# Digital metal-gear micro servo, 21 g class, 270°

**Who needs it**
- We supply control sets to a large maker of model cars, boats and small robots. It reopens our prices every year and charges us for returns, mostly stripped gears and torn leads.
- The servo turns a small arm to a commanded angle and holds it there.

**Performance at 6 V**
- Travel 270°. Neither a hand nor a fault may turn the output far past it.
- Peak torque 0.34 N m. Steady torque 0.11 N m, which is 0.75 kg on a 15 mm arm.
- Speed 430°/s unloaded.
- Free play at the output: 1.5° at most.
- Users push the arm on with up to 50 N.

**What it must fit**
- A frame opening of 29.1 × 14.3 mm. It may reach 22 mm below the frame's top face and 17 mm above it.
- 2 mm screws in rubber grommets, which need 4.2 mm holes 34.8 mm apart.
- Arms with the 25-tooth servo spline, 5.9 mm across, and an M2.5 centre screw.
- A receiver with three 0.64 mm square pins at 2.54 mm. It gives 4.8 to 6 V, 2 A at most, and command pulses of 500 to 2,500 µs.

**Mass and surroundings**
- 21 g with its lead.
- Dry but dusty use. The lead gets tugged, and its connections inside must not feel it.

**Volume, price and maker**
- 200,000 a year.
- Price ex works: €4.50 at most in the first year, then 3% less each year.
- The maker is a small-gear and plastics shop. Its finest gear cutter is module 0.3.

**Design reasoning**

## One ratio from two targets

The price points to a stock brushed motor. The 12 × 10 × 15 mm size gives an estimated 2.1 mN m stalled at 6 V and 1 A, and 18,000 rpm. Speed allows a ratio of 18,000 × 6 / 430 = 251. With 65% efficiency, torque asks for 0.34 / (0.0021 × 0.65) = 249. So the train must be close to 250:1, with no margin either way.

The opening allows a body of 28.6 × 13.8 mm, and wheels of about 11 mm.

## Layouts weighed

| Choice | Taken | Rejected | Why it loses |
|---|---|---|---|
| Motor | iron core | coreless | reverses faster, but costs more than this price bears |
| Its position | standing | lying | needs a right-angle gear pair, which a spur hob can't cut |
| Gear axes | two pins | one pin beside the output | about 77:1 |
| Case | three parts | two parts | the deck between gears and motor would be a loose piece |
| Output gear | case-hardened steel | brass | cheaper to head and broach, but its flanks yield at stall |
| Output support | ball bearings | plain bores in the plastic | wear adds to the free play |

With one pin, every second gear rides on the output's own shaft, because that shaft must run down to the angle sensor. A pinion bored for a 3.6 mm stem needs about 16 teeth of module 0.3. At 7.4 mm centres its stage gives only 33/16 = 2.1, and a stage with an 11 mm wheel about 2.7. The whole reaches 5 × 2.7 × 2.1 × 2.7 = 77, or about 0.1 N m.

A second pin over the motor avoids this. It stands on a small tower that roofs the motor's pinion.

## Four stages in 9 mm of height

| Stage | Module | Teeth | Centres, mm | Face, mm | Tooth force at stall, N |
|---|---|---|---|---|---|
| 1 | 0.3 | 7 : 35 | 6.3 | 0.6 | 1.8 |
| 2 | 0.3 | 8 : 35 | 6.3 | 1.4 | 7 |
| 3 | 0.3 | 8 : 34 | 6.3 | 1.2 | 28 |
| 4 | 0.4 | 10 : 27 | 7.4 | 3.4 | 63 |

The product is 251. At a 25° pressure angle, pinions under 2 / sin² 25° = 11 teeth are undercut, so all four are shifted outward. The second, third and output wheels pass over each other at 0.3 mm. The output's stem clears the first wheel by 7.4 − 5.43 − 1.8 = 0.17 mm.

Play in the last mesh counts in full at the output, so its teeth are thinned least, by 0.015 mm each. With 0.03 mm on the pin this gives 0.06 / 5.4 = 0.64°. The earlier stages bring the estimate to 1.2°.

## Where the stall load goes

**Teeth.** The output wheel's root sees 63 / (3.4 × 0.4) = 46 MPa, times about 3.4 for form and notch: 155 MPa. In brass its flanks would see an estimated 880 MPa at stall, and brass starts to yield at about 550. So the output gear is case-hardened steel: its stiffer flanks see about 1,050 MPa, and such steel bears about 1,500. It is dearer to make, so the price has to be worked out with it. The third wheel has about 820 MPa at steady torque, too much for brass, so it is hardened steel. At stall that is 820 × √(0.34 / 0.11) = 1,440, over the 1,200 or so that hardened C45 bears for long: it needs a wider face or a better steel. The second wheel is still brass, but its flanks see about 600 MPa at stall, a little over the start of yield: it must become hardened steel.

**Middle pin.** It is held in deck and top cover, 8.8 mm apart. The 63 and 28 N, with the forces that push the teeth apart, bend it with about 120 N mm. On 1.22 mm that is 120 / 0.178 = 670 MPa, which calls for hardened bearing steel. The cover's socket takes 66 N over 1.22 × 2.35 mm, or 23 MPa.

**Output bearings.** The upper one, 6 × 10 × 2.5, carries 51 N from the mesh and 33 N from a 15 mm arm. Its 6 mm bore passes over the 5.9 mm spline. The lower one is 3 × 7 × 2.

**End stop.** A 1.5 mm spring pin across the stem meets a lug on the deck at ±142°. That lies past the travel of ±135° and inside the sensor's ±160°. At stall it takes 0.34 / 0.0045 = 76 N, and bends to about 76 × 3.0 / 0.29 = 790 MPa.

## Pieces and processes at 200,000 a year

| Piece | Material | Process |
|---|---|---|
| Top cover, middle case, bottom cover | PBT-GF30 | injection moulded |
| Output gear | 16MnCr5 | cold headed, turned, broached, milled, hobbed, case-hardened, bearing seats ground |
| First wheel | brass C260 | blanked, reamed, hobbed |
| Second wheel | brass C360 | turned, reamed, hobbed |
| Third wheel | steel C45 | blanked, hobbed, hardened, bore ground |
| Motor pinion | 16MnCr5, left soft | turned, hobbed |
| First, second, third pinion | 16MnCr5 | turned, hobbed, case-hardened, seat ground |
| Two gear pins | 100Cr6 | cut, hardened, ground |
| Control board | FR4 | two-layer, reflowed |
| Cable boot | NBR | transfer moulded |
| Labels | PET | die cut |

The case walls have 0.5° of draft, and all three parts use two-plate moulds. In the middle case the steel meets in the deck's openings, so the tower needs no slide. Turning the output gear from 12 mm bar would cut away over three quarters of the steel, so it is headed first.

The first three wheels are pressed on pinion teeth that are ground down to a seat. The stubs bite into the brass bores, and the hardened third wheel holds by friction, so no key is needed.

Bought parts are the motor, potentiometer, bearings, screws, stop pin, lead, plug and tie.

## Board and lead beside the motor

The motor leaves a room under the output. The potentiometer sits there at the top, gripping the output's D-shaped tail. Below it lies the 13.55 × 11.3 mm board, between four ledges of the middle case and four posts of the bottom cover. It carries a controller, a motor bridge and a 3.3 V regulator.

Three 1.2 mm cores enter through a rubber boot that is bonded to them. The case squeezes its neck by 0.3 mm, and the cores hang slack behind it. The potentiometer's wires have a loop, so the board can be soldered beside the case.

## Building and opening it

1. Press pinions, wheels, stop pin and upper bearing together.
2. Glue the motor in from below. Put the lower bearing in from above.
3. Slide the first gear under the tower's roof and press in both pins.
4. Drop in the second gear, third gear and output. Grease them and fit the top cover.
5. Turn the case over. Fit potentiometer, soldered board, boot and bottom cover, then four 1.4 × 22 screws.
6. Stick on the labels and tie the lead.

The same four screws free both covers. The output then pulls out of the potentiometer, and the third and second gears lift out after it. The first stays under the tower's roof until the middle pin is pulled. A dead motor costs the middle case too.

## Check against the brief

| Target | Verdict |
|---|---|
| 270° travel | Met: ±135°, stops at ±142° |
| No overrun | The pin holds at stall: 790 MPa, and its spring steel yields at about 1,100. Dents in the plastic lug, a harder turn by hand, and a full-speed hit with about 0.02 J from the rotor: to be tested, once the hit's force is worked out |
| 0.34 N m peak | 0.0021 × 251 × 0.65 = 0.34 from the estimated motor torque. The output's steel flanks bear 1,500 / 1,050 = 1.4 times their stall pressure. The third wheel's see 1,440 of about 1,200. The second wheel's brass flanks see about 600 MPa, start to yield at about 550 and may dent: missed until both wheels change |
| 0.11 N m steady | The output's flanks see 1,050 × √(0.11 / 0.34) = 600 MPa of the 1,500 they bear, the third wheel's 820 of about 1,200. The motor's heat at about 0.32 A has to be worked out: to be tested |
| 430°/s | 430 from the estimated motor speed: to be tested |
| Play 1.5° | 1.2° estimated: to be tested |
| 50 N push | Passes through the small lower bearing, whose static rating of about 110 N allows a quarter in thrust, 28 N: missed. A larger bearing or a thrust washer must take it |
| Opening 29.1 × 14.3 | Body met: 28.6 × 13.9 with its label. The boot stands out 3.0 mm and must flex on the way in: to be tested |
| 22 below, 17 above | Met: 19.3 and 14.8 mm |
| Holes, spline, screw, plug | Met: 4.2 mm at 34.8 mm, 25 teeth on 5.9 mm, M2.5, three sockets for 0.64 mm pins at 2.54 mm |
| 2 A, 4.8 to 6 V, pulses of 500 to 2,500 µs | 1 A stalled, 1.7 A reversing by estimate, and timing the pulses needs the controller's program, which isn't in the model yet: to be written and tested |
| 21 g | Missed: about 25 g estimated with the lead, 4 g over the class. A smaller motor would cost torque: can your customer's models carry 25 g? |
| Dust | Seams have stepped lips, but the shaft has no seal: one must be added, then tested |
| Tugged lead | Boot bonded and clamped: to be tested |
| €4.50 | Not costed, nor is the 3% cut each year, and the hardened output gear adds to it. Served by the stock motor, the potentiometer, blanked wheels and a headed output |
| Module 0.3 cutter | Met: gears of module 0.3 and 0.4 |

The weak spots are the brass second wheel and the third wheel at stall, the lower bearing under a push, and the open shaft. All four must change before release.

To the buyer: the model that follows weighs about 25 g. We can't release it until the whole servo is costed with its steel output gear, and until you have answered the question about the mass.

design.py (build123d, millimetres) builds the pieces and their assembly, and ends with product, the parts list, where each made piece names the folder of its shop programs. Its other words: bodies: what moves as one, the first standing still; joins: how the copies of a body hold; joints: a tree, each at 0 in the pose drawn; stops: copies that meet at the end of a range; couples: gears, screws, belts and cables; cables: drawn only; order: each copy with the way it comes from, and how far; show: about six seconds of the product at work; in_place: wound, tied or threaded where it sits; yearly: how many are made in a year; spec: the ratings, loads, sizes and flows of such a product; drives: what moves each axis; tools: tool points with their payload. Part 1 of 2:

FILE: design.py
"""Digital metal-gear micro servo, 21 g class, 270 degrees, with its lead tied up as delivered."""
from collections import namedtuple
from math import acos, cos, pi, prod, radians, sin, tan

from build123d import *


# Case
LENGTH = 28.6
WIDTH = 13.8
CORNER_R = 0.4
DRAFT, SHUT_OFF = 0.5, 5  # on walls and core pins; where the mould's steel shuts on steel
WALL, FLOOR, BASE = 0.9, 0.8, 0.7
LOWER_SEAM_Z = 6.1
UPPER_SEAM_Z = 19.3
LIP_HEIGHT = 0.5  # stepped lips locate both covers on the middle case
LIP_INSET = 0.5
LIP_PLAY = 0.05
LEAD_IN, SMALL_LEAD_IN, EDGE_BREAK = 0.3, 0.15, 0.1
BASE_BLEND_R = 0.2
MIDDLE_WALL, ROOM_CORNER_R, ROOM_BLEND_R = 1.0, 0.4, 0.25

# Top cover
TOP_Z = 29.6
TOP_CHAMFER = 0.7
PLATFORM_Z = 26.5
PLATFORM_WIDTH = 11.2
PLATFORM_X = -12.2
PLATFORM_FOOT_X = -13.4
SHOULDER_X = -5.1
LOW_END_Z = 24.4
BLEND_R, SMALL_BLEND_R = 0.3, 0.15
HUMP_R, HUMP_CHAMFER, HUMP_Z = 4.0, 0.9, 29.7
RIDGE_WIDTH = 3.0  # from the hump to the ring
BUTTON_D, BUTTON_HEIGHT = 2.2, 0.35
RING_D, RING_HEIGHT = 8.6, 0.2
SHAFT_HOLE_D = 6.1
CORING_LENGTH = 3.2  # pockets round the bearing's seat
TAB_SPAN, TAB_THICKNESS, TAB_CORNER_R = 40.6, 1.5, 0.6
TAB_HOLE_PITCH, TAB_HOLE_D, TAB_SLOT = 34.8, 4.2, 1.5  # for servo grommets and 2 mm screws

# Case screws
SCREW_X, SCREW_Y = 12.4, 5.2
SCREW_D, SCREW_LENGTH, SCREW_THREAD, SCREW_PITCH = 1.4, 22, 6, 0.45
SCREW_HEAD_D, SCREW_HEAD_HEIGHT, SCREW_HEAD_R = 2.5, 0.8, 0.45
CROSS_SPAN, CROSS_FLOOR, CROSS_DEPTH, CROSS_WIDTH = 1.4, 0.4, 0.7, 0.3
SCREW_CLEAR_D, SCREW_PILOT_D, PILOT_DEPTH = 1.6, 1.15, 3.6  # each hole at its narrow end
POST_R, COVER_POST_R = 1.6, 1.5
RECESS, RECESS_DEPTH = 3.4, 0.9

# Labels, left unprinted
LABEL_THICKNESS = 0.1
SIDE_LABEL, SIDE_LABEL_Z = (26.6, 12.2), 12.45
TOP_LABEL, TOP_LABEL_X = (6.2, 9.5), -8.4
LABEL_MARGIN = 0.15

# Gear train: four spur stages on two pins, 251:1
FAST_MODULE, LAST_MODULE = 0.3, 0.4
Gear = namedtuple("Gear", "module teeth shift addendum thinning")
PRESSURE_ANGLE = 25
FAST_SHIFT, LAST_SHIFT, FAST_STUB, LAST_STUB = 0.4, 0.35, 0.85, 0.9
CLOSE_SHIFT = -0.87  # lets the second wheel, with a tooth more, run on the same centres as the stages before and after it
LAST_THINNING, THINNING, FAST_THINNING = 0.015, 0.02, 0.04  # a mesh's backlash is the sum for its two gears
MOTOR_PINION, FIRST_WHEEL = Gear(FAST_MODULE, 7, FAST_SHIFT, FAST_STUB, THINNING), Gear(FAST_MODULE, 35, -FAST_SHIFT, 1, FAST_THINNING)
FIRST_PINION, SECOND_WHEEL = Gear(FAST_MODULE, 8, FAST_SHIFT, FAST_STUB, THINNING), Gear(FAST_MODULE, 35, CLOSE_SHIFT, 1, FAST_THINNING)
SECOND_PINION, THIRD_WHEEL = Gear(FAST_MODULE, 8, FAST_SHIFT, FAST_STUB, THINNING), Gear(FAST_MODULE, 34, -FAST_SHIFT, 1, THINNING)
THIRD_PINION, OUTPUT_WHEEL = Gear(LAST_MODULE, 10, LAST_SHIFT, LAST_STUB, LAST_THINNING), Gear(LAST_MODULE, 27, -LAST_SHIFT, LAST_STUB, LAST_THINNING)
STAGES = [(MOTOR_PINION, FIRST_WHEEL), (FIRST_PINION, SECOND_WHEEL), (SECOND_PINION, THIRD_WHEEL), (THIRD_PINION, OUTPUT_WHEEL)]
RATIOS = [wheel.teeth / pinion.teeth for pinion, wheel in STAGES]
OUTPUT_X = 7.0
BLOCK_X = 2 * OUTPUT_X - LENGTH / 2  # the cover's block is centred on the output
MIDDLE_X = OUTPUT_X - LAST_MODULE * (THIRD_PINION.teeth + OUTPUT_WHEEL.teeth) / 2
MOTOR_X = MIDDLE_X - FAST_MODULE * (MOTOR_PINION.teeth + FIRST_WHEEL.teeth) / 2  # the tower pin stands over the motor's shaft

# Pinions and wheels: a pinion's teeth are ground down to a seat, on which its wheel is pressed
GEAR_BORE, RUNNING_PLAY = 1.25, 0.03
PIN_D = GEAR_BORE - RUNNING_PLAY
BRASS_FIT, STEEL_FIT, LIGHT_FIT = 0.04, 0.02, 0.01  # interference in a brass wheel, in a hardened one, and on a pin or the motor's shaft
FACE_PLAY, END_FLOAT = 0.05, 0.1  # between faces that run on each other; under the cover
WHEEL_GAP = 0.3  # between wheels that pass over each other
Pinion = namedtuple("Pinion", "gear length seat_d seat_length fit lead_in")
FIRST = Pinion(FIRST_PINION, 3.6, 2.5, 0.6, BRASS_FIT, SMALL_LEAD_IN)
SECOND = Pinion(SECOND_PINION, 3.4, 2.5, 0.7, BRASS_FIT, SMALL_LEAD_IN)
THIRD = Pinion(THIRD_PINION, 5.0, 4.0, 1.3, STEEL_FIT, LEAD_IN)
FIRST_FACE, SECOND_FACE, THIRD_FACE, OUTPUT_FACE = 0.6, 1.4, 1.2, 3.4
MOTOR_PINION_LENGTH = 1.2
SECOND_RECESS_D = 3.4  # clears the tower's boss

# Deck, tower and the heights of the gears
DECK_UNDER_Z, DECK_Z = 16.5, 17.3
PIN_BOSS_D, PIN_BOSS_Z, PIN_FOOT_Z = 2.8, 17.45, 13.4
SEAT_PLAY = 0.02  # outer rings, the pins' tops and the pilots of motor and potentiometer slide into seats that ground core pins mould
MIDDLE_PIN_Z, MIDDLE_PIN_LENGTH = 14.2, 15
TOWER_PIN_Z, TOWER_PIN_LENGTH, PIN_FLOAT = 19.05, 6.5, 0.15
TOWER_D, TOWER_ROOF_Z, TOWER_SHOULDER_Z, TOWER_Z, TOWER_WINDOW = 6.2, 18.6, 19.35, 20.2, 0.8
MOTOR_PINION_Z = 17.25
FIRST_Z = PIN_BOSS_Z + FACE_PLAY
SECOND_PINION_Z = TOWER_Z + FACE_PLAY
SECOND_WHEEL_Z = SECOND_PINION_Z + SECOND.seat_length - SECOND_FACE
THIRD_PINION_Z = FIRST_Z + FIRST.length + FACE_PLAY
THIRD_WHEEL_Z = THIRD_PINION_Z + THIRD.seat_length - THIRD_FACE
TOWER_THRUST_Z = SECOND_PINION_Z + SECOND.length + END_FLOAT
MIDDLE_THRUST_Z = THIRD_PINION_Z + THIRD.length + END_FLOAT

# Output gear, measured from the product's base, and its two ball bearings
Bearing = namedtuple("Bearing", "bore outside width inner_land outer_land")
UPPER_BEARING = Bearing(6, 10, 2.5, 7.1, 8.9)  # MR106
LOWER_BEARING = Bearing(3, 7, 2, 4.2, 5.8)  # 618/3
CAGE_RECESS, RING_GAP = 0.3, 0.02
LOWER_BEARING_Z, UPPER_BEARING_Z, UPPER_SEAT_Z, RELIEF_D = 15.2, 26.3, 26.5, 7.8
JOURNAL_FIT = 0.006  # the upper journal is k5, over its ring's bore; the lower one g5, under it
TAIL_Z, TAIL_FLAT, FLAT_LENGTH = 12.0, 2.5, 3.0  # a D shaft of 3 x 2.5, which turns the potentiometer
STEM_D, COLLAR_D = 3.6, 7.0  # the stem passes the first and third wheels
OUTPUT_WHEEL_Z = THIRD_WHEEL_Z + THIRD_FACE + WHEEL_GAP
NECK_D, NECK_FOOT_Z, NECK_Z = 5.0, 30.0, 30.8
SPLINE_TEETH, SPLINE_ROOT_D = 25, 5.4  # the 25T servo spline
SPLINE_LAND, SPLINE_FLOOR = 0.3, 0.12
SPLINE_D, SPLINE_TOP_Z, SPLINE_CHAMFER = 5.9, 34.1, 0.35
HORN_THREAD, HORN_PITCH, HORN_THREAD_DEPTH, HORN_DRILL_DEPTH, HORN_SINK_D = 2.5, 0.45, 5, 6.5, 3.0  # M2.5 horn screw

# End stop: a spring pin across the output's stem meets a lug on the deck, past the travel and inside the potentiometer's track
TRAVEL, STOP_ANGLE = 270, 142
STOP_PIN_D, STOP_PIN_LENGTH, STOP_PIN_WALL, STOP_PIN_SLOT = 1.5, 8, 0.3, 0.15  # ISO 8752
STOP_PIN_Z, STOP_PIN_REACH = 19.2, 5.4
LUG_R, LUG_WIDTH = 3.9, 5.6

# Motor of the N20 size, its flats across the case
MOTOR_D, MOTOR_FLATS, MOTOR_LENGTH, MOTOR_SHAFT_D = 12, 10, 15, 1.0
MOTOR_BOSS_D, MOTOR_BOSS_HEIGHT, MOTOR_REAR_BOSS = 4.0, 0.6, 0.7
MOTOR_TERMINAL_PITCH, MOTOR_TERMINAL_DROP, MOTOR_TERMINAL_LENGTH = 8.0, 0.4, 1.2  # the tabs are folded flat
MAGNET_BORE, MOTOR_FRONT, MOTOR_CAP, SHAFT_PLAY = 8.4, 1.0, 1.5, 0.03
ARMATURE_D, ARMATURE_Z, ARMATURE_LENGTH, ARMATURE_SLOT, COMMUTATOR_D = 7.8, -2, 8, (3, 0.9), 2.6
TERMINAL = (0.25, 0.8)
POCKET_PLAY = 0.05
RIB, CROSS_RIB, CROSS_RIB_Z = 0.9, 1.0, 7.0
MOTOR_RIB_DEPTH, MOTOR_RIB_PITCH, LIP_GAP = 6, 3.2, 4.8
MOTOR_BACK_Z = DECK_UNDER_Z - MOTOR_LENGTH
PAD_Z = MOTOR_BACK_Z - POCKET_PLAY  # the bottom cover's corner pads stand behind the motor

# Potentiometer: its hollow acetal shaft grips the output's tail and floats in its housing, whose ear is screwed to a boss
POT_Z = LOWER_BEARING_Z - FLOOR
POT_D, POT_FLATS, POT_HEIGHT = 9.5, 8.6, 3.0
POT_BUSH_D, POT_BUSH_HEIGHT, POT_SHAFT_D, POT_GRIP = 5.5, 0.5, 4.3, 0.03
POT_TERMINAL_X, POT_TERMINAL_PITCH, POT_TERMINAL_LENGTH = 3.7, 1.5, 1.5
WIPER_D, WIPER_Z, WIPER_THICKNESS, WIPER_PLAY = 6.4, -1.0, 1.0, 0.15
POT_RIB_DEPTH, POT_RIB_PITCH = 4, 2.6
EAR_R, EAR_ANGLE, EAR_WIDTH, EAR_THICKNESS, POT_SCREW_LENGTH = 6.4, 195, 2.7, 1.0, 4
EAR = (EAR_R * cos(radians(EAR_ANGLE)), EAR_R * sin(radians(EAR_ANGLE)))
POT_SCREW = (OUTPUT_X + EAR[0], EAR[1])
POT_BACK_Z = POT_Z - POT_HEIGHT
POT_BOSS_D, POT_BOSS_Z = 3.6, POT_BACK_Z + EAR_THICKNESS

# Control board, beside the motor: four posts of the bottom cover hold it against four ledges of the middle case
BOARD_THICKNESS, BOARD_PLAY = 0.8, 0.25
BOARD_Z, BOARD_END_X = 7.7, -0.5
BOARD_TOP_Z = BOARD_Z + BOARD_THICKNESS
LEDGE_X, LEDGE_Y, BOARD_POST = (1.0, OUTPUT_X + POT_RIB_PITCH / 2), 5.0, (1.0, 0.9)
LEAD_HOLE_X, LEAD_HOLE_PITCH, LEAD_HOLE_D = 0.6, 1.5, 0.7
POT_HOLES, POT_HOLE_PITCH, POT_HOLE_D = (9.6, 3.05), 1.15, 0.5
MOTOR_HOLES, MOTOR_HOLE_PITCH, MOTOR_HOLE_D = (6.55, -1.4), 1.4, 0.6

# Boot, lead and plug
BOOT_Z = 5.5
BOOT_FLANGE, BOOT_FLANGE_OUT = (6.4, 4.0), 1.3
BOOT_NOSE, BOOT_NOSE_OUT, BOOT_TAPER = (5.9, 3.3), 3.0, 10
BOOT_GROOVE, BOOT_FLANGE_IN = (5.2, 2.8), 0.8
BOOT_SQUEEZE = 0.3  # the closed case squeezes the boot's neck; the boot is bonded to the lead over its whole length
BOOT_CORNER_R, GROOVE_CORNER_R = 0.8, 0.5
CORE_D, LEAD_DIP_Z = 1.2, 3.3  # inside, the lead hangs slack
POT_WIRE_D, POT_LOOP_X, POT_LOOP_Y = 0.5, 4.2, -2.6  # a loop of 20 to 25 lets the board lie beside the case for soldering
MOTOR_WIRE_D = 0.6
PLUG, PLUG_PITCH = (7.9, 2.6, 14), 2.54  # JR servo plug, for 0.64 square pins
PLUG_KEY, PLUG_KEY_LENGTH, PLUG_CAVITY, PLUG_NOSE = 0.7, 9, 2.0, 0.8
PLUG_PIN, PLUG_ENTRY = 0.64, 0.9
WINDOW, WINDOW_Z, LATCH = (1.7, 4.2), 3.6, (1.0, 2.6)
CONTACT_SIDE, CONTACT_BOX, CONTACT_WEB, CRIMP_LENGTH = 1.96, 4.4, (1.0, 0.5, 2.6), 3.5
PLUG_PLACE = Location((34.1, 3.7, 0), (44, 0, 0))
TIE_BAND, TIE_R, TIE_PITCH, TIE_TURNS = (1.45, 0.6), 4.0, 1.5, 2.6
TIE_PLACE = Location((29.7, -7.0, 21.1), (0, 35, 0))
TIE_TAIL = [(-4.0, 0, -1.9), (-4.3, 2.6, -4.7), (-4.4, 3.9, -7.5), (-3.7, 4.6, -11.7), (-3.3, 5.0, -16.4)]
TIE_TAIL_SECTION, TIE_TWIST = (2.0, 1.3), 360

UP = (Align.CENTER, Align.CENTER, Align.MIN)
DOWN = (Align.CENTER, Align.CENTER, Align.MAX)
OVER = (180, 0, 0)
FROM_LEFT, FROM_RIGHT, FROM_BELOW = (Align.MIN, Align.CENTER), (Align.MAX, Align.CENTER), (Align.CENTER, Align.MIN)
CORES = (-1, 0, 1)
SCREW_PLACES = [(sx * SCREW_X, sy * SCREW_Y) for sx in (-1, 1) for sy in (-1, 1)]


def level(z):
    return Plane.XY.offset(z)


def lean(height, angle=DRAFT):
    return height * tan(radians(angle))


def tip_d(gear):
    return gear.module * (gear.teeth + 2 * gear.addendum + 2 * gear.shift)


def root_d(gear):
    return gear.module * (gear.teeth - 2.5 + 2 * gear.shift)


def tooth_gaps(gear):
    """All the gaps of an involute gear whose first tooth points along +x."""
    angle = radians(PRESSURE_ANGLE)
    base_r, root_r, out_r = gear.module * gear.teeth / 2 * cos(angle), root_d(gear) / 2, tip_d(gear) / 2 + 0.01
    thickness = gear.module * (pi / 2 + 2 * gear.shift * tan(angle)) - gear.thinning

    def flank(r, side):
        rolled = acos(min(base_r / r, 1))
        half_tooth = thickness / (gear.module * gear.teeth) + tan(angle) - angle - (tan(rolled) - rolled)
        turn = side * (pi / gear.teeth - half_tooth)
        return r * cos(turn), r * sin(turn)

    start_r = max(base_r, root_r)
    with BuildSketch() as gap:
        with BuildLine():
            for side in (-1, 1):
                ThreePointArc(flank(start_r, side), flank(0.6 * start_r + 0.4 * out_r, side), flank(out_r, side))
                if start_r > root_r:
                    Line(flank(root_r, side), flank(start_r, side))
            ThreePointArc(flank(root_r, -1), (root_r, 0), flank(root_r, 1))
            ThreePointArc(flank(out_r, -1), (out_r, 0), flank(out_r, 1))
        make_face()
    with BuildSketch() as gaps:
        with PolarLocations(0, gear.teeth, start_angle=180 / gear.teeth):
            add(gap.sketch)
    return gaps.sketch


def half_section(*points):
    """A section in (radius, z), to revolve about z."""
    with BuildSketch(Plane.XZ) as section:
        Polygon(*points, align=None)
    return section.sketch


def socket(d, depth, lead_in, angle=0):
    """A bore that goes down from z = 0, with its lead-in; with an angle of draft, d is its narrow end."""
    mouth_r = d / 2 + lean(depth - lead_in, angle)
    with BuildPart() as bore:
        revolve(half_section((0, 0), (0, -depth), (d / 2, -depth), (mouth_r, -lead_in), (mouth_r + lead_in, 0)), Axis.Z)
    return bore.part


def disc(x, y, d):
    with BuildSketch() as outline:
        with Locations((x, y)):
            Circle(d / 2)
    return outline.sketch


def drafted(outline, wide_z, narrow_z, blend=0):
    """The outline drawn from one height to another, narrowing by the mould's draft; blend rounds the narrow end."""
    with BuildPart() as prism:
        with BuildSketch(level(wide_z)):
            add(outline)
        extrude(amount=narrow_z - wide_z)
        draft(prism.faces().filter_by(Plane.XY, reverse=True), level(wide_z), DRAFT if narrow_z > wide_z else -DRAFT)
        if blend:
            fillet(prism.edges().group_by(Axis.Z)[-1 if narrow_z > wide_z else 0], blend)
    return prism.part


def room_outline(inset, post_r=POST_R):
    """The inside of the case, seen from above, less the four screw posts."""
    with BuildSketch() as outline:
        Rectangle(LENGTH - 2 * inset, WIDTH - 2 * inset)
        with GridLocations(2 * SCREW_X + WIDTH, 2 * SCREW_Y + WIDTH, 2, 2):
            RectangleRounded(2 * post_r + WIDTH, 2 * post_r + WIDTH, post_r, mode=Mode.SUBTRACT)
        fillet([v for v in outline.vertices() if abs(v.X) > LENGTH / 2 - inset - 0.01 or abs(v.Y) > WIDTH / 2 - inset - 0.01], ROOM_CORNER_R)
    return outline.sketch


def case_outline():
    with BuildSketch() as outline:
        RectangleRounded(LENGTH, WIDTH, CORNER_R)
    return outline.sketch


def lip_outline(play=0):
    with BuildSketch() as outline:
        RectangleRounded(LENGTH - 2 * (LIP_INSET - play), WIDTH - 2 * (LIP_INSET - play), 2 * CORNER_R + play)
    return outline.sketch


def boot_notch():
    with BuildPart() as notch:
        with BuildSketch(Plane.YZ.offset(SCREW_X)):
            with Locations((0, BOOT_Z)):
                RectangleRounded(BOOT_GROOVE[0], BOOT_GROOVE[1] - BOOT_SQUEEZE, GROOVE_CORNER_R)
        extrude(amount=2 * POST_R)
    return notch.part


def shoulder_z(x):
    return LOW_END_Z + (PLATFORM_Z - LOW_END_Z) * (x + LENGTH / 2) / (SHOULDER_X + LENGTH / 2)


def block_outline(inset):
    with BuildSketch() as outline:
        with Locations((OUTPUT_X, 0)):
            RectangleRounded(LENGTH - 2 * OUTPUT_X - 2 * inset, WIDTH - 2 * inset, CORNER_R)
    return outline.sketch


def top_cover_block():
    """The block round the output, with its blended chamfer."""
    with BuildPart() as block:
        add(drafted(block_outline(0), UPPER_SEAM_Z, TOP_Z - TOP_CHAMFER))
        eaves = block.faces().sort_by(Axis.Z)[-1]
        with BuildSketch(level(TOP_Z), mode=Mode.PRIVATE) as roof:
            add(block_outline(TOP_CHAMFER + lean(TOP_Z - UPPER_SEAM_Z)))
        loft([eaves, roof.sketch.face()], ruled=True)
        fillet(block.edges().filter_by(Plane.XY).filter_by_position(Axis.Z, PLATFORM_Z, TOP_Z + 1), BLEND_R)
    return block.part


def label_platform():
    with BuildPart() as platform:
        with BuildSketch(Plane.XZ):
            Polygon((PLATFORM_FOOT_X, LOW_END_Z), (BLOCK_X, LOW_END_Z), (BLOCK_X, PLATFORM_Z), (PLATFORM_X, PLATFORM_Z),
                    (PLATFORM_FOOT_X, shoulder_z(PLATFORM_FOOT_X)), align=None)
        extrude(amount=PLATFORM_WIDTH / 2, both=True)
        fillet([e for e in platform.edges() if e.bounding_box().max.Z > PLATFORM_Z - 0.01 and e.center().X < SHOULDER_X], SMALL_BLEND_R)
    return platform.part


def top_cover_skin():
    with BuildPart() as skin:
        # Low end with its sloping shoulders
        add(drafted(case_outline(), UPPER_SEAM_Z, PLATFORM_Z))
        with BuildSketch(Plane.XZ):
            Polygon((-LENGTH, shoulder_z(-LENGTH)), (SHOULDER_X, PLATFORM_Z), (-LENGTH, PLATFORM_Z), align=None)
        extrude(amount=WIDTH, both=True, mode=Mode.SUBTRACT)
        split(bisect_by=Plane.YZ.offset(OUTPUT_X), keep=Keep.BOTTOM)
        fillet([e for e in skin.edges() if e.bounding_box().min.Z > UPPER_SEAM_Z + 1 and e.center().X < SHOULDER_X - 1 or
                e.bounding_box().min.Z > PLATFORM_Z - 0.01 and abs(e.center().Y) > 1], BLEND_R)
        add(top_cover_block())
        add(label_platform())
        with BuildSketch(level(PLATFORM_Z)):
            with Locations((TOP_LABEL_X, 0)):
                RectangleRounded(*(side + 2 * LABEL_MARGIN for side in TOP_LABEL), BLEND_R + LABEL_MARGIN)
        extrude(amount=-LABEL_THICKNESS, mode=Mode.SUBTRACT)
        # Blend at the block's foot
        with BuildSketch(Plane.XZ) as foot:
            face_x = BLOCK_X + lean(PLATFORM_Z - UPPER_SEAM_Z)
            Polygon((face_x - CORNER_R, LOW_END_Z), (face_x + CORNER_R, LOW_END_Z), (face_x + CORNER_R, PLATFORM_Z + CORNER_R),
                    (face_x + lean(CORNER_R), PLATFORM_Z + CORNER_R), (face_x, PLATFORM_Z), (face_x - CORNER_R, PLATFORM_Z), align=None)
            fillet(foot.vertices().sort_by_distance((face_x, PLATFORM_Z))[0], BLEND_R)
        extrude(amount=WIDTH / 2 - CORNER_R - EDGE_BREAK, both=True)
        # Hump and button over the middle pin
        with BuildSketch(Plane.XZ) as hump:
            Polygon((0, LOW_END_Z), (HUMP_R + CORNER_R, LOW_END_Z), (HUMP_R + CORNER_R, PLATFORM_Z), (HUMP_R, PLATFORM_Z),
                    (HUMP_R - lean(TOP_Z - PLATFORM_Z), HUMP_Z - HUMP_CHAMFER), (HUMP_R - HUMP_CHAMFER, HUMP_Z),
                    (BUTTON_D / 2, HUMP_Z), (BUTTON_D / 2, HUMP_Z + BUTTON_HEIGHT), (0, HUMP_Z + BUTTON_HEIGHT), align=None)
            fillet([v for v in hump.vertices() if abs(v.X - HUMP_R) < 0.1], BLEND_R)
            fillet([v for v in hump.vertices() if abs(v.X - BUTTON_D / 2) < 0.1], SMALL_BLEND_R)
        with Locations((MIDDLE_X, 0)):
            add(revolve(axis=Axis.Z, mode=Mode.PRIVATE))
        # Ring round the shaft, and the low ridge that joins it to the hump
        with Locations((OUTPUT_X, 0, TOP_Z)):
            Cone(RING_D / 2, RING_D / 2 - RING_HEIGHT, RING_HEIGHT, align=UP)
        with Locations(((MIDDLE_X + OUTPUT_X) / 2, 0, TOP_Z)):
            Box(OUTPUT_X - MIDDLE_X, RIDGE_WIDTH, HUMP_Z - TOP_Z, align=UP)
        # Mounting tabs
        with BuildSketch(mode=Mode.PRIVATE) as tabs:
            RectangleRounded(TAB_SPAN, WIDTH, TAB_CORNER_R)
            with GridLocations(TAB_HOLE_PITCH, 0, 2, 1):
                Circle(TAB_HOLE_D / 2, mode=Mode.SUBTRACT)
            with GridLocations(TAB_SPAN, 0, 2, 1):
                Rectangle(TAB_SPAN - TAB_HOLE_PITCH, TAB_SLOT, mode=Mode.SUBTRACT)
            fillet([v for v in tabs.vertices() if abs(abs(v.Y) - TAB_SLOT / 2) < 0.01], BLEND_R)
        add(drafted(tabs.sketch, UPPER_SEAM_Z, UPPER_SEAM_Z + TAB_THICKNESS, SMALL_BLEND_R))
    return skin.part


def top_cover_room():
    """The gear room, with the bosses that hang into it left out."""
    ceiling, roof = PLATFORM_Z - WALL, TOP_Z - WALL
    with BuildPart() as room:
        add(drafted(room_outline(FLOOR, COVER_POST_R), UPPER_SEAM_Z, UPPER_SEAT_Z, ROOM_BLEND_R))
        with BuildSketch(Plane.XZ):
            Polygon((-LENGTH, shoulder_z(-LENGTH) - WALL), (SHOULDER_X, ceiling), (BLOCK_X + WALL, ceiling), (BLOCK_X + WALL, TOP_Z), (-LENGTH, TOP_Z), align=None)
        extrude(amount=WIDTH, both=True, mode=Mode.SUBTRACT)
        # Under the platform
        with BuildSketch(level(LOW_END_Z - WALL)):
            with Locations((-SCREW_X + POST_R + EDGE_BREAK, 0)):
                RectangleRounded(SCREW_X + SHOULDER_X, PLATFORM_WIDTH - 2 * WALL, BLEND_R, align=FROM_LEFT)
        extrude(amount=PLATFORM_Z - LOW_END_Z)
        # The third pinion rises into the hump
        add(drafted(disc(MIDDLE_X, 0, 2 * (HUMP_R - WALL)), ceiling, UPPER_SEAT_Z))
        # Coring round the bearing's seat and the middle pin's boss
        with BuildSketch(mode=Mode.PRIVATE) as pocket:
            add(disc(MIDDLE_X, 0, 2 * (HUMP_R - WALL - EDGE_BREAK)))
            with Locations((BLOCK_X + WALL + EDGE_BREAK, 0)):
                Rectangle(CORING_LENGTH, WIDTH - 2 * (WALL + LEAD_IN), align=FROM_LEFT)
            with Locations((OUTPUT_X, 0)):
                Circle(UPPER_BEARING.outside / 2 + FLOOR, mode=Mode.SUBTRACT)
            SlotCenterPoint((OUTPUT_X, 0), (MIDDLE_X, 0), PIN_BOSS_D + 2 * EDGE_BREAK, mode=Mode.SUBTRACT)
            fillet([v for v in pocket.vertices() if v.X > 0 and abs(v.Y) > 0.1], BLEND_R)
        for face in pocket.faces():
            add(drafted(face, UPPER_SEAT_Z, roof))
        # Bosses of the pins, on which the gears thrust
        add(drafted(disc(MIDDLE_X, 0, PIN_BOSS_D), UPPER_SEAT_Z, MIDDLE_THRUST_Z), mode=Mode.SUBTRACT)
        add(drafted(disc(MOTOR_X, 0, PIN_BOSS_D), ceiling, TOWER_THRUST_Z), mode=Mode.SUBTRACT)
    return room.part


def make_top_cover():
    skin, room = top_cover_skin(), top_cover_room()
    seat_depth = UPPER_BEARING_Z + UPPER_BEARING.width + END_FLOAT - UPPER_SEAT_Z
    with BuildPart() as cover:
        add(skin)
        add(room, mode=Mode.SUBTRACT)
        with BuildSketch(level(UPPER_SEAM_Z)):
            add(lip_outline(LIP_PLAY))
        extrude(amount=LIP_HEIGHT, mode=Mode.SUBTRACT)
        # Bearing seat, relieved over the inner ring
        with Locations(Location((OUTPUT_X, 0, UPPER_SEAT_Z), OVER)):
            add(socket(UPPER_BEARING.outside + SEAT_PLAY, seat_depth, LEAD_IN), mode=Mode.SUBTRACT)
            Cylinder(RELIEF_D / 2, seat_depth + EDGE_BREAK, align=DOWN, mode=Mode.SUBTRACT)
        with Locations((OUTPUT_X, 0, TOP_Z)):
            Hole(SHAFT_HOLE_D / 2, WALL)
        # Pin sockets and screw pilots
        for x, mouth_z, pin_top in ((MIDDLE_X, MIDDLE_THRUST_Z, MIDDLE_PIN_Z + MIDDLE_PIN_LENGTH), (MOTOR_X, TOWER_THRUST_Z, TOWER_PIN_Z + TOWER_PIN_LENGTH)):
            with Locations(Location((x, 0, mouth_z), OVER)):
                add(socket(PIN_D + SEAT_PLAY, pin_top + PIN_FLOAT - mouth_z, LEAD_IN), mode=Mode.SUBTRACT)
        with Locations(*[Location((x, y, UPPER_SEAM_Z + LIP_HEIGHT), OVER) for x, y in SCREW_PLACES]):
            add(socket(SCREW_PILOT_D, PILOT_DEPTH, SMALL_LEAD_IN, DRAFT), mode=Mode.SUBTRACT)
    return cover.part


def tower_cone(d, top_z):
    """A cone on the deck, over the motor, that narrows at the shut-off's angle."""
    with BuildPart() as cone:
        with Locations((MOTOR_X, 0, DECK_Z)):
            Cone(d / 2, d / 2 - lean(top_z - DECK_Z, SHUT_OFF), top_z - DECK_Z, align=UP)
    return cone.part


def tower():
    """A wall round the motor's pinion, open toward the first wheel, and a roof that carries the tower pin's boss."""
    with BuildPart() as hood:
        add(tower_cone(TOWER_D, TOWER_SHOULDER_Z))
        split(bisect_by=Plane((MOTOR_X + TOWER_WINDOW, 0, DECK_Z), z_dir=(1, 0, lean(1, SHUT_OFF))), keep=Keep.BOTTOM)
        add(tower_cone(MOTOR_BOSS_D + SEAT_PLAY, TOWER_SHOULDER_Z))
        add(tower_cone(MOTOR_BOSS_D + SEAT_PLAY, TOWER_ROOF_Z), mode=Mode.SUBTRACT)
        add(drafted(disc(MOTOR_X, 0, PIN_BOSS_D), TOWER_SHOULDER_Z, TOWER_Z))
    return hood.part


def stop_lug():
    """Each flank lies along the stop pin where that meets it."""
    half_angle = radians(180 - STOP_ANGLE)
    apex_y, wall_y = STOP_PIN_D / 2 / sin(half_angle), WIDTH / 2 - FLOOR
    flank_y = apex_y + LUG_WIDTH / 2 / tan(half_angle)
    with BuildSketch() as lug:
        with Locations((OUTPUT_X, 0)):
            Polygon((0, apex_y), (LUG_WIDTH / 2, flank_y), (LUG_WIDTH / 2, wall_y), (-LUG_WIDTH / 2, wall_y), (-LUG_WIDTH / 2, flank_y), align=None)
            Circle(LUG_R, mode=Mode.SUBTRACT)
    return drafted(lug.sketch, DECK_Z, UPPER_SEAM_Z + LIP_HEIGHT)


def can_pocket(x, d, flats, turn, wide_z, narrow_z, play):
    """The room for a can with two flats, with that play at its narrow end."""
    grown = 2 * (play + lean(abs(narrow_z - wide_z)))
    with BuildSketch() as outline:
        with Locations((x, 0)):
            Circle((d + grown) / 2)
            Rectangle(flats + grown, WIDTH, rotation=turn, mode=Mode.INTERSECT)
    return drafted(outline.sketch, wide_z, narrow_z)


def motor_pocket(wide_z, narrow_z, play):
    return can_pocket(MOTOR_X, MOTOR_D, MOTOR_FLATS, 0, wide_z, narrow_z, play)


def wall_ribs(places, inner_y, low_z):
    """Ribs that hang from the deck along both long walls."""
    reach = (WIDTH - WALL) / 2 - inner_y
    with BuildSketch() as ribs:
        with Locations(*[(x, side * (inner_y + reach / 2)) for x in places for side in (-1, 1)]):
            Rectangle(RIB, reach)
    return [drafted(rib, DECK_UNDER_Z, low_z) for rib in ribs.faces()]


def screw_holes(wide_z, narrow_z):
    """The four clearance holes, from one face to their narrow end."""
    return [drafted(disc(x, y, SCREW_CLEAR_D + 2 * lean(abs(narrow_z - wide_z))), wide_z, narrow_z) for x, y in SCREW_PLACES]


def make_middle_case():
    foot_z, rim_z, waist_z = LOWER_SEAM_Z - LIP_HEIGHT, UPPER_SEAM_Z + LIP_HEIGHT, (LOWER_SEAM_Z + UPPER_SEAM_Z) / 2
    with BuildPart() as case:
        add(drafted(case_outline(), LOWER_SEAM_Z, UPPER_SEAM_Z))
        with BuildSketch(level(foot_z)):
            add(lip_outline())
        extrude(amount=rim_z - foot_z)
        chamfer(case.edges().group_by(Axis.Z)[0] + case.edges().group_by(Axis.Z)[-1], SMALL_LEAD_IN)
        # Rooms under and over the deck
        add(drafted(room_outline(MIDDLE_WALL), foot_z, DECK_UNDER_Z, ROOM_BLEND_R), mode=Mode.SUBTRACT)
        add(drafted(room_outline(MIDDLE_WALL), rim_z, DECK_Z, SMALL_BLEND_R), mode=Mode.SUBTRACT)
        # Motor pocket: a cross rib with the middle pin's foot, two end ribs, and a hollow in each long wall
        with BuildSketch(mode=Mode.PRIVATE) as cross_rib:
            with Locations((MOTOR_X + MOTOR_FLATS / 2, 0)):
                Rectangle(CROSS_RIB + POCKET_PLAY, WIDTH - WALL, align=FROM_LEFT)
        add(drafted(cross_rib.sketch, DECK_UNDER_Z, CROSS_RIB_Z))
        add(drafted(disc(MIDDLE_X, 0, PIN_BOSS_D), DECK_UNDER_Z, PIN_FOOT_Z))
        with BuildSketch(mode=Mode.PRIVATE) as end_ribs:
            with Locations(*[(MOTOR_X - MOTOR_FLATS / 2, side * MOTOR_RIB_PITCH / 2) for side in (-1, 1)]):
                Rectangle((LENGTH - WALL - MOTOR_FLATS) / 2 + MOTOR_X, RIB, align=FROM_RIGHT)
        for rib in end_ribs.faces():
            add(drafted(rib, DECK_UNDER_Z, DECK_UNDER_Z - MOTOR_RIB_DEPTH))
        add(motor_pocket(foot_z, DECK_UNDER_Z, POCKET_PLAY), mode=Mode.SUBTRACT)
        with Locations((MOTOR_X, 0, foot_z)):
            Box(LIP_GAP, WIDTH, LIP_HEIGHT, align=UP, mode=Mode.SUBTRACT)
        # Cup for the lower bearing; under it the potentiometer's pilot seat, keying ribs and screw boss
        add(drafted(disc(OUTPUT_X, 0, POT_D + 4 * POCKET_PLAY), DECK_UNDER_Z, POT_Z))
        add(wall_ribs((OUTPUT_X - POT_RIB_PITCH / 2, OUTPUT_X + POT_RIB_PITCH / 2), POT_FLATS / 2, DECK_UNDER_Z - POT_RIB_DEPTH))
        add(drafted(disc(*POT_SCREW, POT_BOSS_D), DECK_UNDER_Z, POT_BOSS_Z))
        add(can_pocket(OUTPUT_X, POT_D, POT_FLATS, 90, POT_BACK_Z, POT_Z, POCKET_PLAY), mode=Mode.SUBTRACT)
        with Locations(Location((*POT_SCREW, POT_BOSS_Z), OVER)):
            add(socket(SCREW_PILOT_D, PILOT_DEPTH, SMALL_LEAD_IN, DRAFT), mode=Mode.SUBTRACT)
        with Locations((OUTPUT_X, 0, DECK_Z)):
            add(socket(LOWER_BEARING.outside + SEAT_PLAY, DECK_Z - LOWER_BEARING_Z, LEAD_IN), mode=Mode.SUBTRACT)
        with Locations(Location((OUTPUT_X, 0, POT_Z), OVER)):
            add(socket(POT_BUSH_D + SEAT_PLAY, FLOOR, SMALL_LEAD_IN), mode=Mode.SUBTRACT)
        # Ledges for the board
        add(wall_ribs(LEDGE_X, LEDGE_Y, BOARD_TOP_Z))
        # The motor's pilot seat, a closed ring through the deck; tower and stop lug
        with Locations(Location((MOTOR_X, 0, DECK_UNDER_Z), OVER)):
            add(socket(MOTOR_BOSS_D + SEAT_PLAY, DECK_Z - DECK_UNDER_Z, SMALL_LEAD_IN), mode=Mode.SUBTRACT)
        add(tower())
        add(stop_lug())
        # Blind sockets, into which the pins are pressed
        add(drafted(disc(MIDDLE_X, 0, PIN_BOSS_D), DECK_Z, PIN_BOSS_Z))
        for x, mouth_z, pin_z, lead_in in ((MIDDLE_X, PIN_BOSS_Z, MIDDLE_PIN_Z, LEAD_IN), (MOTOR_X, TOWER_Z, TOWER_PIN_Z, SMALL_LEAD_IN)):
            with Locations((x, 0, mouth_z)):
                add(socket(PIN_D - LIGHT_FIT, mouth_z - pin_z, lead_in), mode=Mode.SUBTRACT)
        add(screw_holes(foot_z, waist_z) + screw_holes(rim_z, waist_z), mode=Mode.SUBTRACT)
        add(boot_notch(), mode=Mode.SUBTRACT)
    return case.part


def make_bottom_cover():
    post_y = WIDTH / 2 - MIDDLE_WALL - POCKET_PLAY - BOARD_POST[1] / 2
    with BuildPart() as cover:
        add(drafted(case_outline(), LOWER_SEAM_Z, 0))
        fillet(cover.edges().group_by(Axis.Z)[0], BASE_BLEND_R)
        with BuildSketch():
            with GridLocations(LENGTH, WIDTH, 2, 2):
                RectangleRounded(2 * RECESS, 2 * RECESS, POST_R)
        extrude(amount=RECESS_DEPTH, mode=Mode.SUBTRACT)
        # Room, with a pad in each corner and hollows for the motor
        add(drafted(room_outline(WALL), LOWER_SEAM_Z, PAD_Z), mode=Mode.SUBTRACT)
        add(drafted(room_outline(WALL + lean(LOWER_SEAM_Z - PAD_Z), POST_R + WALL), PAD_Z, BASE, ROOM_BLEND_R), mode=Mode.SUBTRACT)
        add(motor_pocket(LOWER_SEAM_Z, PAD_Z, 2 * POCKET_PLAY), mode=Mode.SUBTRACT)
        with BuildSketch(level(LOWER_SEAM_Z)):
            add(lip_outline(LIP_PLAY))
        extrude(amount=-LIP_HEIGHT, mode=Mode.SUBTRACT)
        # Posts under the board, each tied to its wall by a web
        with BuildSketch(mode=Mode.PRIVATE) as posts:
            with Locations(*[(x, side * post_y) for x in LEDGE_X for side in (-1, 1)]):
                Rectangle(*BOARD_POST)
        with BuildSketch(mode=Mode.PRIVATE) as webs:
            with Locations(*[(x, side * (post_y + BOARD_POST[1] / 2)) for x in LEDGE_X for side in (-1, 1)]):
                Rectangle(*BOARD_POST)
        add([drafted(post, BASE, BOARD_Z) for post in posts.faces()])
        add([drafted(web, BASE, LOWER_SEAM_Z - LIP_HEIGHT - EDGE_BREAK) for web in webs.faces()])
        add(screw_holes(LOWER_SEAM_Z, RECESS_DEPTH), mode=Mode.SUBTRACT)
        add(boot_notch(), mode=Mode.SUBTRACT)
    return cover.part


def output_profile():
    """The turned outline of the output gear in (radius, z), from the spline's tip down; z = 0 is its lower end."""
    wheel_r, wheel_top = tip_d(OUTPUT_WHEEL) / 2, OUTPUT_WHEEL_Z + OUTPUT_FACE
    upper_r, journal_top = (UPPER_BEARING.bore + JOURNAL_FIT) / 2, UPPER_BEARING_Z + UPPER_BEARING.width
    lower_r, shoulder = (LOWER_BEARING.bore - JOURNAL_FIT) / 2, LOWER_BEARING_Z + LOWER_BEARING.width
    spline_r, neck_r = SPLINE_D / 2, NECK_D / 2
    points = [(spline_r - SPLINE_CHAMFER, SPLINE_TOP_Z), (spline_r, SPLINE_TOP_Z - SPLINE_CHAMFER), (spline_r, NECK_Z + spline_r - neck_r),
              (neck_r, NECK_Z), (neck_r, NECK_FOOT_Z), (upper_r, journal_top), (upper_r, UPPER_BEARING_Z),
              (COLLAR_D / 2, UPPER_BEARING_Z), (COLLAR_D / 2, wheel_top), (wheel_r, wheel_top), (wheel_r, OUTPUT_WHEEL_Z + SMALL_LEAD_IN),
              (wheel_r - LEAD_IN, OUTPUT_WHEEL_Z), (STEM_D / 2, OUTPUT_WHEEL_Z), (STEM_D / 2, shoulder), (lower_r, shoulder),
              (lower_r, TAIL_Z + LEAD_IN), (lower_r - LEAD_IN, TAIL_Z)]
    return [(r, z - TAIL_Z) for r, z in points]


def spline_outline():
    """The corners of the serration in (x, y), with one tooth along +x."""
    tip, floor, pitch = SPLINE_LAND / SPLINE_D, SPLINE_FLOOR / SPLINE_ROOT_D, 2 * pi / SPLINE_TEETH
    tooth = [(SPLINE_ROOT_D / 2, floor - pitch / 2), (SPLINE_D / 2, -tip), (SPLINE_D / 2, tip), (SPLINE_ROOT_D / 2, pitch / 2 - floor)]
    return [(r * cos(k * pitch + turn), r * sin(k * pitch + turn)) for k in range(SPLINE_TEETH) for r, turn in tooth]


def drill_point(d):
    return d / 2 / tan(radians(59))


def make_output_gear():
    top, core_d = SPLINE_TOP_Z - TAIL_Z, HORN_THREAD - HORN_PITCH
    with BuildPart() as gear:
        revolve(half_section((0, top), *output_profile(), (0, 0)), Axis.Z)
        with BuildSketch(level(OUTPUT_WHEEL_Z - TAIL_Z)):
            add(tooth_gaps(OUTPUT_WHEEL))
        extrude(amount=OUTPUT_FACE, mode=Mode.SUBTRACT)
        with BuildSketch(level(top)):
            Circle(SPLINE_D)
            Polygon(*spline_outline(), align=None, mode=Mode.SUBTRACT)
        extrude(amount=NECK_Z - SPLINE_TOP_Z, mode=Mode.SUBTRACT)
        # Tapped hole for the horn's screw
        with Locations((0, 0, top)):
            add(socket(HORN_THREAD, HORN_THREAD_DEPTH, (HORN_SINK_D - HORN_THREAD) / 2), mode=Mode.SUBTRACT)
        revolve(half_section((0, top), (core_d / 2, top), (core_d / 2, top - HORN_DRILL_DEPTH), (0, top - HORN_DRILL_DEPTH - drill_point(core_d))),
                Axis.Z, mode=Mode.SUBTRACT)
        # The tail's flat and the stop pin's hole, both from -y
        with BuildSketch():
            with Locations((0, LOWER_BEARING.bore / 2 - TAIL_FLAT)):
                Rectangle(STEM_D, STEM_D, align=(Align.CENTER, Align.MAX))
        extrude(amount=FLAT_LENGTH, mode=Mode.SUBTRACT)
        with Locations(Plane((0, -STEM_D / 2, STOP_PIN_Z - TAIL_Z), z_dir=(0, -1, 0))):
            add(socket(STOP_PIN_D, STEM_D + 1, LEAD_IN), mode=Mode.SUBTRACT)
    return gear.part


def make_stop_pin():
    """A slotted spring pin, as it sits in its hole; z = 0 is its outer end."""
    with BuildPart() as pin:
        Cylinder(STOP_PIN_D / 2, STOP_PIN_LENGTH, align=UP)
        chamfer(pin.edges().filter_by(GeomType.CIRCLE), LEAD_IN, SMALL_LEAD_IN)
        with BuildSketch():
            Circle(STOP_PIN_D / 2 - STOP_PIN_WALL)
            Rectangle(STOP_PIN_SLOT, STOP_PIN_D, align=FROM_BELOW)
        extrude(amount=STOP_PIN_LENGTH, mode=Mode.SUBTRACT)
    return pin.part


def pinion_profile(pinion):
    """The turned outline of a pinion in (radius, z), from its seat's end at z = 0; the teeth's free ends are chamfered, to slide into mesh."""
    seat_r, tip_r = (pinion.seat_d + pinion.fit) / 2, tip_d(pinion.gear) / 2
    return [(seat_r - EDGE_BREAK, 0), (seat_r, EDGE_BREAK), (seat_r, pinion.seat_length), (tip_r, pinion.seat_length),
            (tip_r, pinion.length - SMALL_LEAD_IN), (tip_r - LEAD_IN, pinion.length)]


def bore_profile(d, length, lead_in):
    """A bore in (radius, z), from the top down, with a lead-in at both ends."""
    return [(d / 2 + lead_in, length), (d / 2, length - lead_in), (d / 2, lead_in), (d / 2 + lead_in, 0)]


def seated_pinion(pinion):
    with BuildPart() as gear:
        revolve(half_section(*pinion_profile(pinion), *bore_profile(GEAR_BORE, pinion.length, pinion.lead_in)), Axis.Z)
        extrude(tooth_gaps(pinion.gear), pinion.length, dir=(0, 0, 1), mode=Mode.SUBTRACT)
    return gear.part


def make_first_pinion():
    return seated_pinion(FIRST)


def make_second_pinion():
    return seated_pinion(SECOND)


def make_third_pinion():
    return seated_pinion(THIRD)


def motor_pinion_profile():
    """The turned outline in (radius, z), from the end that goes on the shaft."""
    tip_r = tip_d(MOTOR_PINION) / 2
    return [(tip_r - EDGE_BREAK, 0), (tip_r, EDGE_BREAK), (tip_r, MOTOR_PINION_LENGTH)]


def make_motor_pinion():
    """Of soft, ductile steel, so that its rim bears the press fit."""
    with BuildPart() as gear:
        revolve(half_section((0, 0), *motor_pinion_profile(), (0, MOTOR_PINION_LENGTH)), Axis.Z)
        extrude(tooth_gaps(MOTOR_PINION), MOTOR_PINION_LENGTH, dir=(0, 0, 1), mode=Mode.SUBTRACT)
        with Locations(Location((0, 0, 0), OVER)):
            add(socket(MOTOR_SHAFT_D - LIGHT_FIT, MOTOR_PINION_LENGTH, SMALL_LEAD_IN), mode=Mode.SUBTRACT)
    return gear.part


def flat_wheel(gear, face, bore):
    with BuildPart() as wheel:
        with BuildSketch():
            Circle(tip_d(gear) / 2)
            add(tooth_gaps(gear), mode=Mode.SUBTRACT)
        extrude(amount=face)
        with Locations((0, 0, face)):
            add(socket(bore, face, EDGE_BREAK), mode=Mode.SUBTRACT)
    return wheel.part


def make_first_wheel():
    return flat_wheel(FIRST_WHEEL, FIRST_FACE, FIRST.seat_d)


def make_second_wheel():
    with BuildPart() as wheel:
        add(flat_wheel(SECOND_WHEEL, SECOND_FACE, SECOND.seat_d))
        Cylinder(SECOND_RECESS_D / 2, SECOND_FACE - SECOND.seat_length, align=UP, mode=Mode.SUBTRACT)
    return wheel.part


def make_third_wheel():
    return flat_wheel(THIRD_WHEEL, THIRD_FACE, THIRD.seat_d)


def gear_pin(length):
    with BuildPart() as pin:
        Cylinder(PIN_D / 2, length, align=UP)
        chamfer(pin.edges().filter_by(GeomType.CIRCLE), LEAD_IN)
    return pin.part


def make_middle_pin():
    return gear_pin(MIDDLE_PIN_LENGTH)


def make_tower_pin():
    return gear_pin(TOWER_PIN_LENGTH)


def board_outline():
    with BuildSketch() as outline:
        add(room_outline(MIDDLE_WALL + BOARD_PLAY, POST_R + BOARD_PLAY))
        split(bisect_by=Plane.YZ.offset(BOARD_END_X))
    return outline.sketch


def lead_hole(k):
    return LEAD_HOLE_X, -k * LEAD_HOLE_PITCH


def pot_hole(k):
    return POT_HOLES[0], POT_HOLES[1] - k * POT_HOLE_PITCH

def motor_hole(side):
    return MOTOR_HOLES[0] + side * MOTOR_HOLE_PITCH / 2, MOTOR_HOLES[1]


def make_control_board():
    with BuildPart() as board:
        with BuildSketch():
            add(board_outline())
            for hole, wires, d in ((lead_hole, CORES, LEAD_HOLE_D), (pot_hole, CORES, POT_HOLE_D), (motor_hole, (-1, 1), MOTOR_HOLE_D)):
                with Locations(*map(hole, wires)):
                    Circle(d / 2, mode=Mode.SUBTRACT)
        extrude(amount=BOARD_THICKNESS)
    return board.part


def boot_passage():
    with BuildSketch() as passage:
        SlotOverall(3 * CORE_D, CORE_D)
    return passage.sketch


def make_cable_boot():
    """Along x, with x = 0 at the outside of the case wall."""
    groove = MIDDLE_WALL + 2 * POCKET_PLAY
    with BuildPart() as boot:
        with BuildSketch(Plane.YZ):
            RectangleRounded(*BOOT_FLANGE, BOOT_CORNER_R)
        extrude(amount=BOOT_FLANGE_OUT)
        fillet(boot.edges().group_by(Axis.X)[-1], BASE_BLEND_R)
        with BuildSketch(Plane.YZ.offset(BOOT_FLANGE_OUT)):
            RectangleRounded(*BOOT_NOSE, BOOT_CORNER_R)
        extrude(amount=BOOT_NOSE_OUT - BOOT_FLANGE_OUT, taper=BOOT_TAPER)
        fillet(boot.edges().group_by(Axis.X)[-1], BLEND_R)
        with BuildSketch(Plane.YZ):
            RectangleRounded(*BOOT_GROOVE, GROOVE_CORNER_R)
        extrude(amount=-groove)
        with BuildSketch(Plane.YZ.offset(-groove)):
            RectangleRounded(*BOOT_FLANGE, BOOT_CORNER_R)
        extrude(amount=-BOOT_FLANGE_IN)
        with BuildSketch(Plane.YZ):
            add(boot_passage())
        extrude(amount=2 * BOOT_NOSE_OUT, both=True, mode=Mode.SUBTRACT)
    return boot.part


def label(size):
    with BuildPart() as film:
        with BuildSketch():
            RectangleRounded(*size, BLEND_R)
        extrude(amount=LABEL_THICKNESS)
    return film.part


def make_side_label():
    return label(SIDE_LABEL)


def make_top_label():
    return label(TOP_LABEL)


def make_motor():
    """Can, magnets and brush cap; z = 0 is its front face."""
    thickness, width = TERMINAL
    with BuildPart() as motor:
        with BuildSketch():
            Circle(MOTOR_D / 2)
            Rectangle(MOTOR_FLATS, MOTOR_D, mode=Mode.INTERSECT)
        extrude(amount=-MOTOR_LENGTH)
        chamfer(motor.edges().group_by(Axis.Z)[-1], LEAD_IN)
        Cylinder(MOTOR_BOSS_D / 2, MOTOR_BOSS_HEIGHT, align=UP)
        with Locations((0, 0, -MOTOR_LENGTH)):
            Cylinder(MOTOR_BOSS_D / 2, MOTOR_REAR_BOSS, align=DOWN)
            with GridLocations(0, MOTOR_TERMINAL_PITCH, 1, 2):
                Box(thickness, width, MOTOR_TERMINAL_DROP, align=DOWN)
                with Locations(((MOTOR_TERMINAL_LENGTH - thickness) / 2, 0, -MOTOR_TERMINAL_DROP)):
                    Box(MOTOR_TERMINAL_LENGTH, width, thickness)
        with Locations((0, 0, -MOTOR_FRONT)):
            Cylinder(MAGNET_BORE / 2, MOTOR_LENGTH - MOTOR_FRONT - MOTOR_CAP, align=DOWN, mode=Mode.SUBTRACT)
        Hole((MOTOR_SHAFT_D + SHAFT_PLAY) / 2, MOTOR_LENGTH + LEAD_IN)
    return motor.part


def make_motor_rotor():
    """Shaft, three-pole armature and commutator."""
    with BuildPart() as rotor:
        with BuildSketch(level(ARMATURE_Z)):
            Circle(ARMATURE_D / 2)
            with PolarLocations(ARMATURE_D / 2 - LEAD_IN, 3):
                Rectangle(*ARMATURE_SLOT, mode=Mode.SUBTRACT)
        extrude(amount=-ARMATURE_LENGTH)
        with Locations((0, 0, -MOTOR_FRONT - FACE_PLAY)):
            Cylinder(COMMUTATOR_D / 2, MOTOR_LENGTH - MOTOR_FRONT - MOTOR_CAP - 2 * FACE_PLAY, align=DOWN)
        with BuildSketch(level(-MOTOR_LENGTH)):
            Circle(MOTOR_SHAFT_D / 2)
        extrude(amount=MOTOR_LENGTH + MOTOR_PINION_Z + MOTOR_PINION_LENGTH - DECK_UNDER_Z)
        chamfer(rotor.edges().group_by(Axis.Z)[-1], EDGE_BREAK)
    return rotor.part


def make_potentiometer():
    """z = 0 is its mounting face."""
    with BuildPart() as pot:
        with BuildSketch():
            Circle(POT_D / 2)
            Rectangle(POT_D, POT_FLATS, mode=Mode.INTERSECT)
        extrude(amount=-POT_HEIGHT)
        chamfer(pot.edges().group_by(Axis.Z)[-1], LEAD_IN)
        Cylinder(POT_BUSH_D / 2, POT_BUSH_HEIGHT, align=UP)
        with BuildSketch(level(-POT_HEIGHT)):
            SlotCenterPoint((EAR[0] / 2, EAR[1] / 2), EAR, EAR_WIDTH)
            with Locations(EAR):
                Circle(SCREW_CLEAR_D / 2, mode=Mode.SUBTRACT)
        extrude(amount=EAR_THICKNESS)
        with Locations(*[(POT_TERMINAL_X, k * POT_TERMINAL_PITCH, -POT_HEIGHT) for k in CORES]):
            Box(*TERMINAL, POT_TERMINAL_LENGTH, align=DOWN)
        with Locations((0, 0, WIPER_Z + WIPER_PLAY)):
            Cylinder(WIPER_D / 2 + WIPER_PLAY, WIPER_THICKNESS + 2 * WIPER_PLAY, align=DOWN, mode=Mode.SUBTRACT)
        Hole(POT_SHAFT_D / 2 + WIPER_PLAY, POT_HEIGHT)
    return pot.part


def make_potentiometer_shaft():
    """Hollow shaft with its D hole, and wiper carrier."""
    with BuildPart() as shaft:
        with BuildSketch(level(POT_BUSH_HEIGHT)):
            Circle(POT_SHAFT_D / 2)
        extrude(amount=-POT_BUSH_HEIGHT - POT_HEIGHT)
        with Locations((0, 0, WIPER_Z)):
            Cylinder(WIPER_D / 2, WIPER_THICKNESS, align=DOWN)
        with BuildSketch():
            Circle((LOWER_BEARING.bore - POT_GRIP) / 2)
            with Locations((0, (LOWER_BEARING.bore + POT_GRIP) / 2 - TAIL_FLAT)):
                Rectangle(POT_SHAFT_D, POT_SHAFT_D, align=FROM_BELOW, mode=Mode.INTERSECT)
        extrude(amount=POT_HEIGHT, both=True, mode=Mode.SUBTRACT)
        chamfer(shaft.faces().sort_by(Axis.Z)[-1].inner_wires()[0].edges(), LEAD_IN)
    return shaft.part


def inner_ring(bearing):
    with BuildPart() as ring:
        Cylinder(bearing.inner_land / 2, bearing.width, align=UP)
        Hole(bearing.bore / 2, bearing.width)
        chamfer(ring.edges().filter_by(GeomType.CIRCLE).group_by(SortBy.RADIUS)[0], EDGE_BREAK)
    return ring.part


def outer_ring(bearing):
    with BuildPart() as ring:
        Cylinder(bearing.outside / 2, bearing.width, align=UP)
        chamfer(ring.edges().filter_by(GeomType.CIRCLE), EDGE_BREAK)
        with Locations((0, 0, 0), (0, 0, bearing.width)):
            Hole(bearing.outer_land / 2, CAGE_RECESS)
        Hole(bearing.inner_land / 2 + RING_GAP, bearing.width)
    return ring.part


def cross_screw(length):
    """Pan head with a cross recess; z = 0 is under the head."""
    with BuildPart() as screw:
        Cylinder(SCREW_HEAD_D / 2, SCREW_HEAD_HEIGHT, align=UP)
        fillet(screw.edges().group_by(Axis.Z)[-1], SCREW_HEAD_R)
        Cylinder(SCREW_D / 2, length, align=DOWN)
        chamfer(screw.edges().group_by(Axis.Z)[0], LEAD_IN)
        for plane in (Plane.XZ, Plane.YZ):
            with BuildSketch(plane):
                floor = SCREW_HEAD_HEIGHT - CROSS_DEPTH
                Polygon((-CROSS_SPAN / 2, SCREW_HEAD_HEIGHT), (-CROSS_FLOOR / 2, floor), (CROSS_FLOOR / 2, floor), (CROSS_SPAN / 2, SCREW_HEAD_HEIGHT), align=None)
            extrude(amount=CROSS_WIDTH / 2, both=True, mode=Mode.SUBTRACT)
    return screw.part


def make_case_screw():
    return cross_screw(SCREW_LENGTH)


def make_potentiometer_screw():
    return cross_screw(POT_SCREW_LENGTH)


def make_plug_housing():
    """z = 0 is its mating end, y = 0 the face with the latches."""
    width, thickness, length = PLUG
    with BuildPart() as housing:
        with Locations((0, thickness / 2)):
            Box(width, thickness, length, align=UP)
        with BuildSketch():
            with GridLocations(width, 0, 2, 1):
                RegularPolygon(PLUG_KEY, 4)
        extrude(amount=PLUG_KEY_LENGTH, mode=Mode.SUBTRACT)
        with Locations(*[(k * PLUG_PITCH, thickness / 2, PLUG_NOSE) for k in CORES]):
            Box(PLUG_CAVITY, PLUG_CAVITY, length, align=UP, mode=Mode.SUBTRACT)
            Box(PLUG_ENTRY, PLUG_ENTRY, PLUG_NOSE, align=DOWN, mode=Mode.SUBTRACT)
        # A window round each latch
        with BuildSketch(Plane.XZ):
            with Locations(*[(k * PLUG_PITCH, WINDOW_Z) for k in CORES]):
                Rectangle(*WINDOW, align=FROM_BELOW)
                with Locations((0, WINDOW[1] - LATCH[1])):
                    Rectangle(*LATCH, align=FROM_BELOW, mode=Mode.SUBTRACT)
        extrude(amount=-thickness / 2, mode=Mode.SUBTRACT)
    return housing.part


def make_plug_contact():
    """Box for the pin, web and crimp barrel; z = 0 is its mouth."""
    with BuildPart() as contact:
        Box(CONTACT_SIDE, CONTACT_SIDE, CONTACT_BOX, align=UP)
        Box(PLUG_PIN, PLUG_PIN, CONTACT_BOX, align=UP, mode=Mode.SUBTRACT)
        with Locations((0, (CONTACT_SIDE - CONTACT_WEB[1]) / 2, CONTACT_BOX)):
            Box(*CONTACT_WEB, align=UP)
        with Locations((0, 0, CONTACT_BOX + CONTACT_WEB[2])):
            Cylinder(CONTACT_SIDE / 2, CRIMP_LENGTH, align=UP)
            Cylinder(CORE_D / 2, CRIMP_LENGTH, align=UP, mode=Mode.SUBTRACT)
    return contact.part


def make_twist_tie():
    with BuildPart() as tie:
        with BuildLine():
            turns = Helix(TIE_PITCH, TIE_PITCH * TIE_TURNS, TIE_R, center=TIE_TAIL[0][2] * Axis.Z.direction).rotate(Axis.Z, 180)
        with BuildSketch(Plane(turns @ 0, x_dir=Axis.X.direction.cross(turns % 0), z_dir=turns % 0)):
            SlotOverall(*TIE_BAND)
        sweep(path=turns, is_frenet=True)
        with BuildLine(mode=Mode.PRIVATE):
            tail = Spline(*TIE_TAIL)
        for t in (k / 20 for k in range(21)):
            with BuildSketch(Plane(tail @ t, x_dir=Axis.X.direction.cross(tail % t), z_dir=tail % t)):
                SlotOverall(*TIE_TAIL_SECTION, rotation=TIE_TWIST * min(2 * t, 1))
        loft(ruled=True)
    return tie.part


def on_axis(x, z, turn=0):
    return Location((x, 0, z), (0, 0, turn))


SIDE_LABEL_PLACE = Location((0, -WIDTH / 2 + lean(SIDE_LABEL_Z - LOWER_SEAM_Z), SIDE_LABEL_Z), (90 - DRAFT, 0, 0))
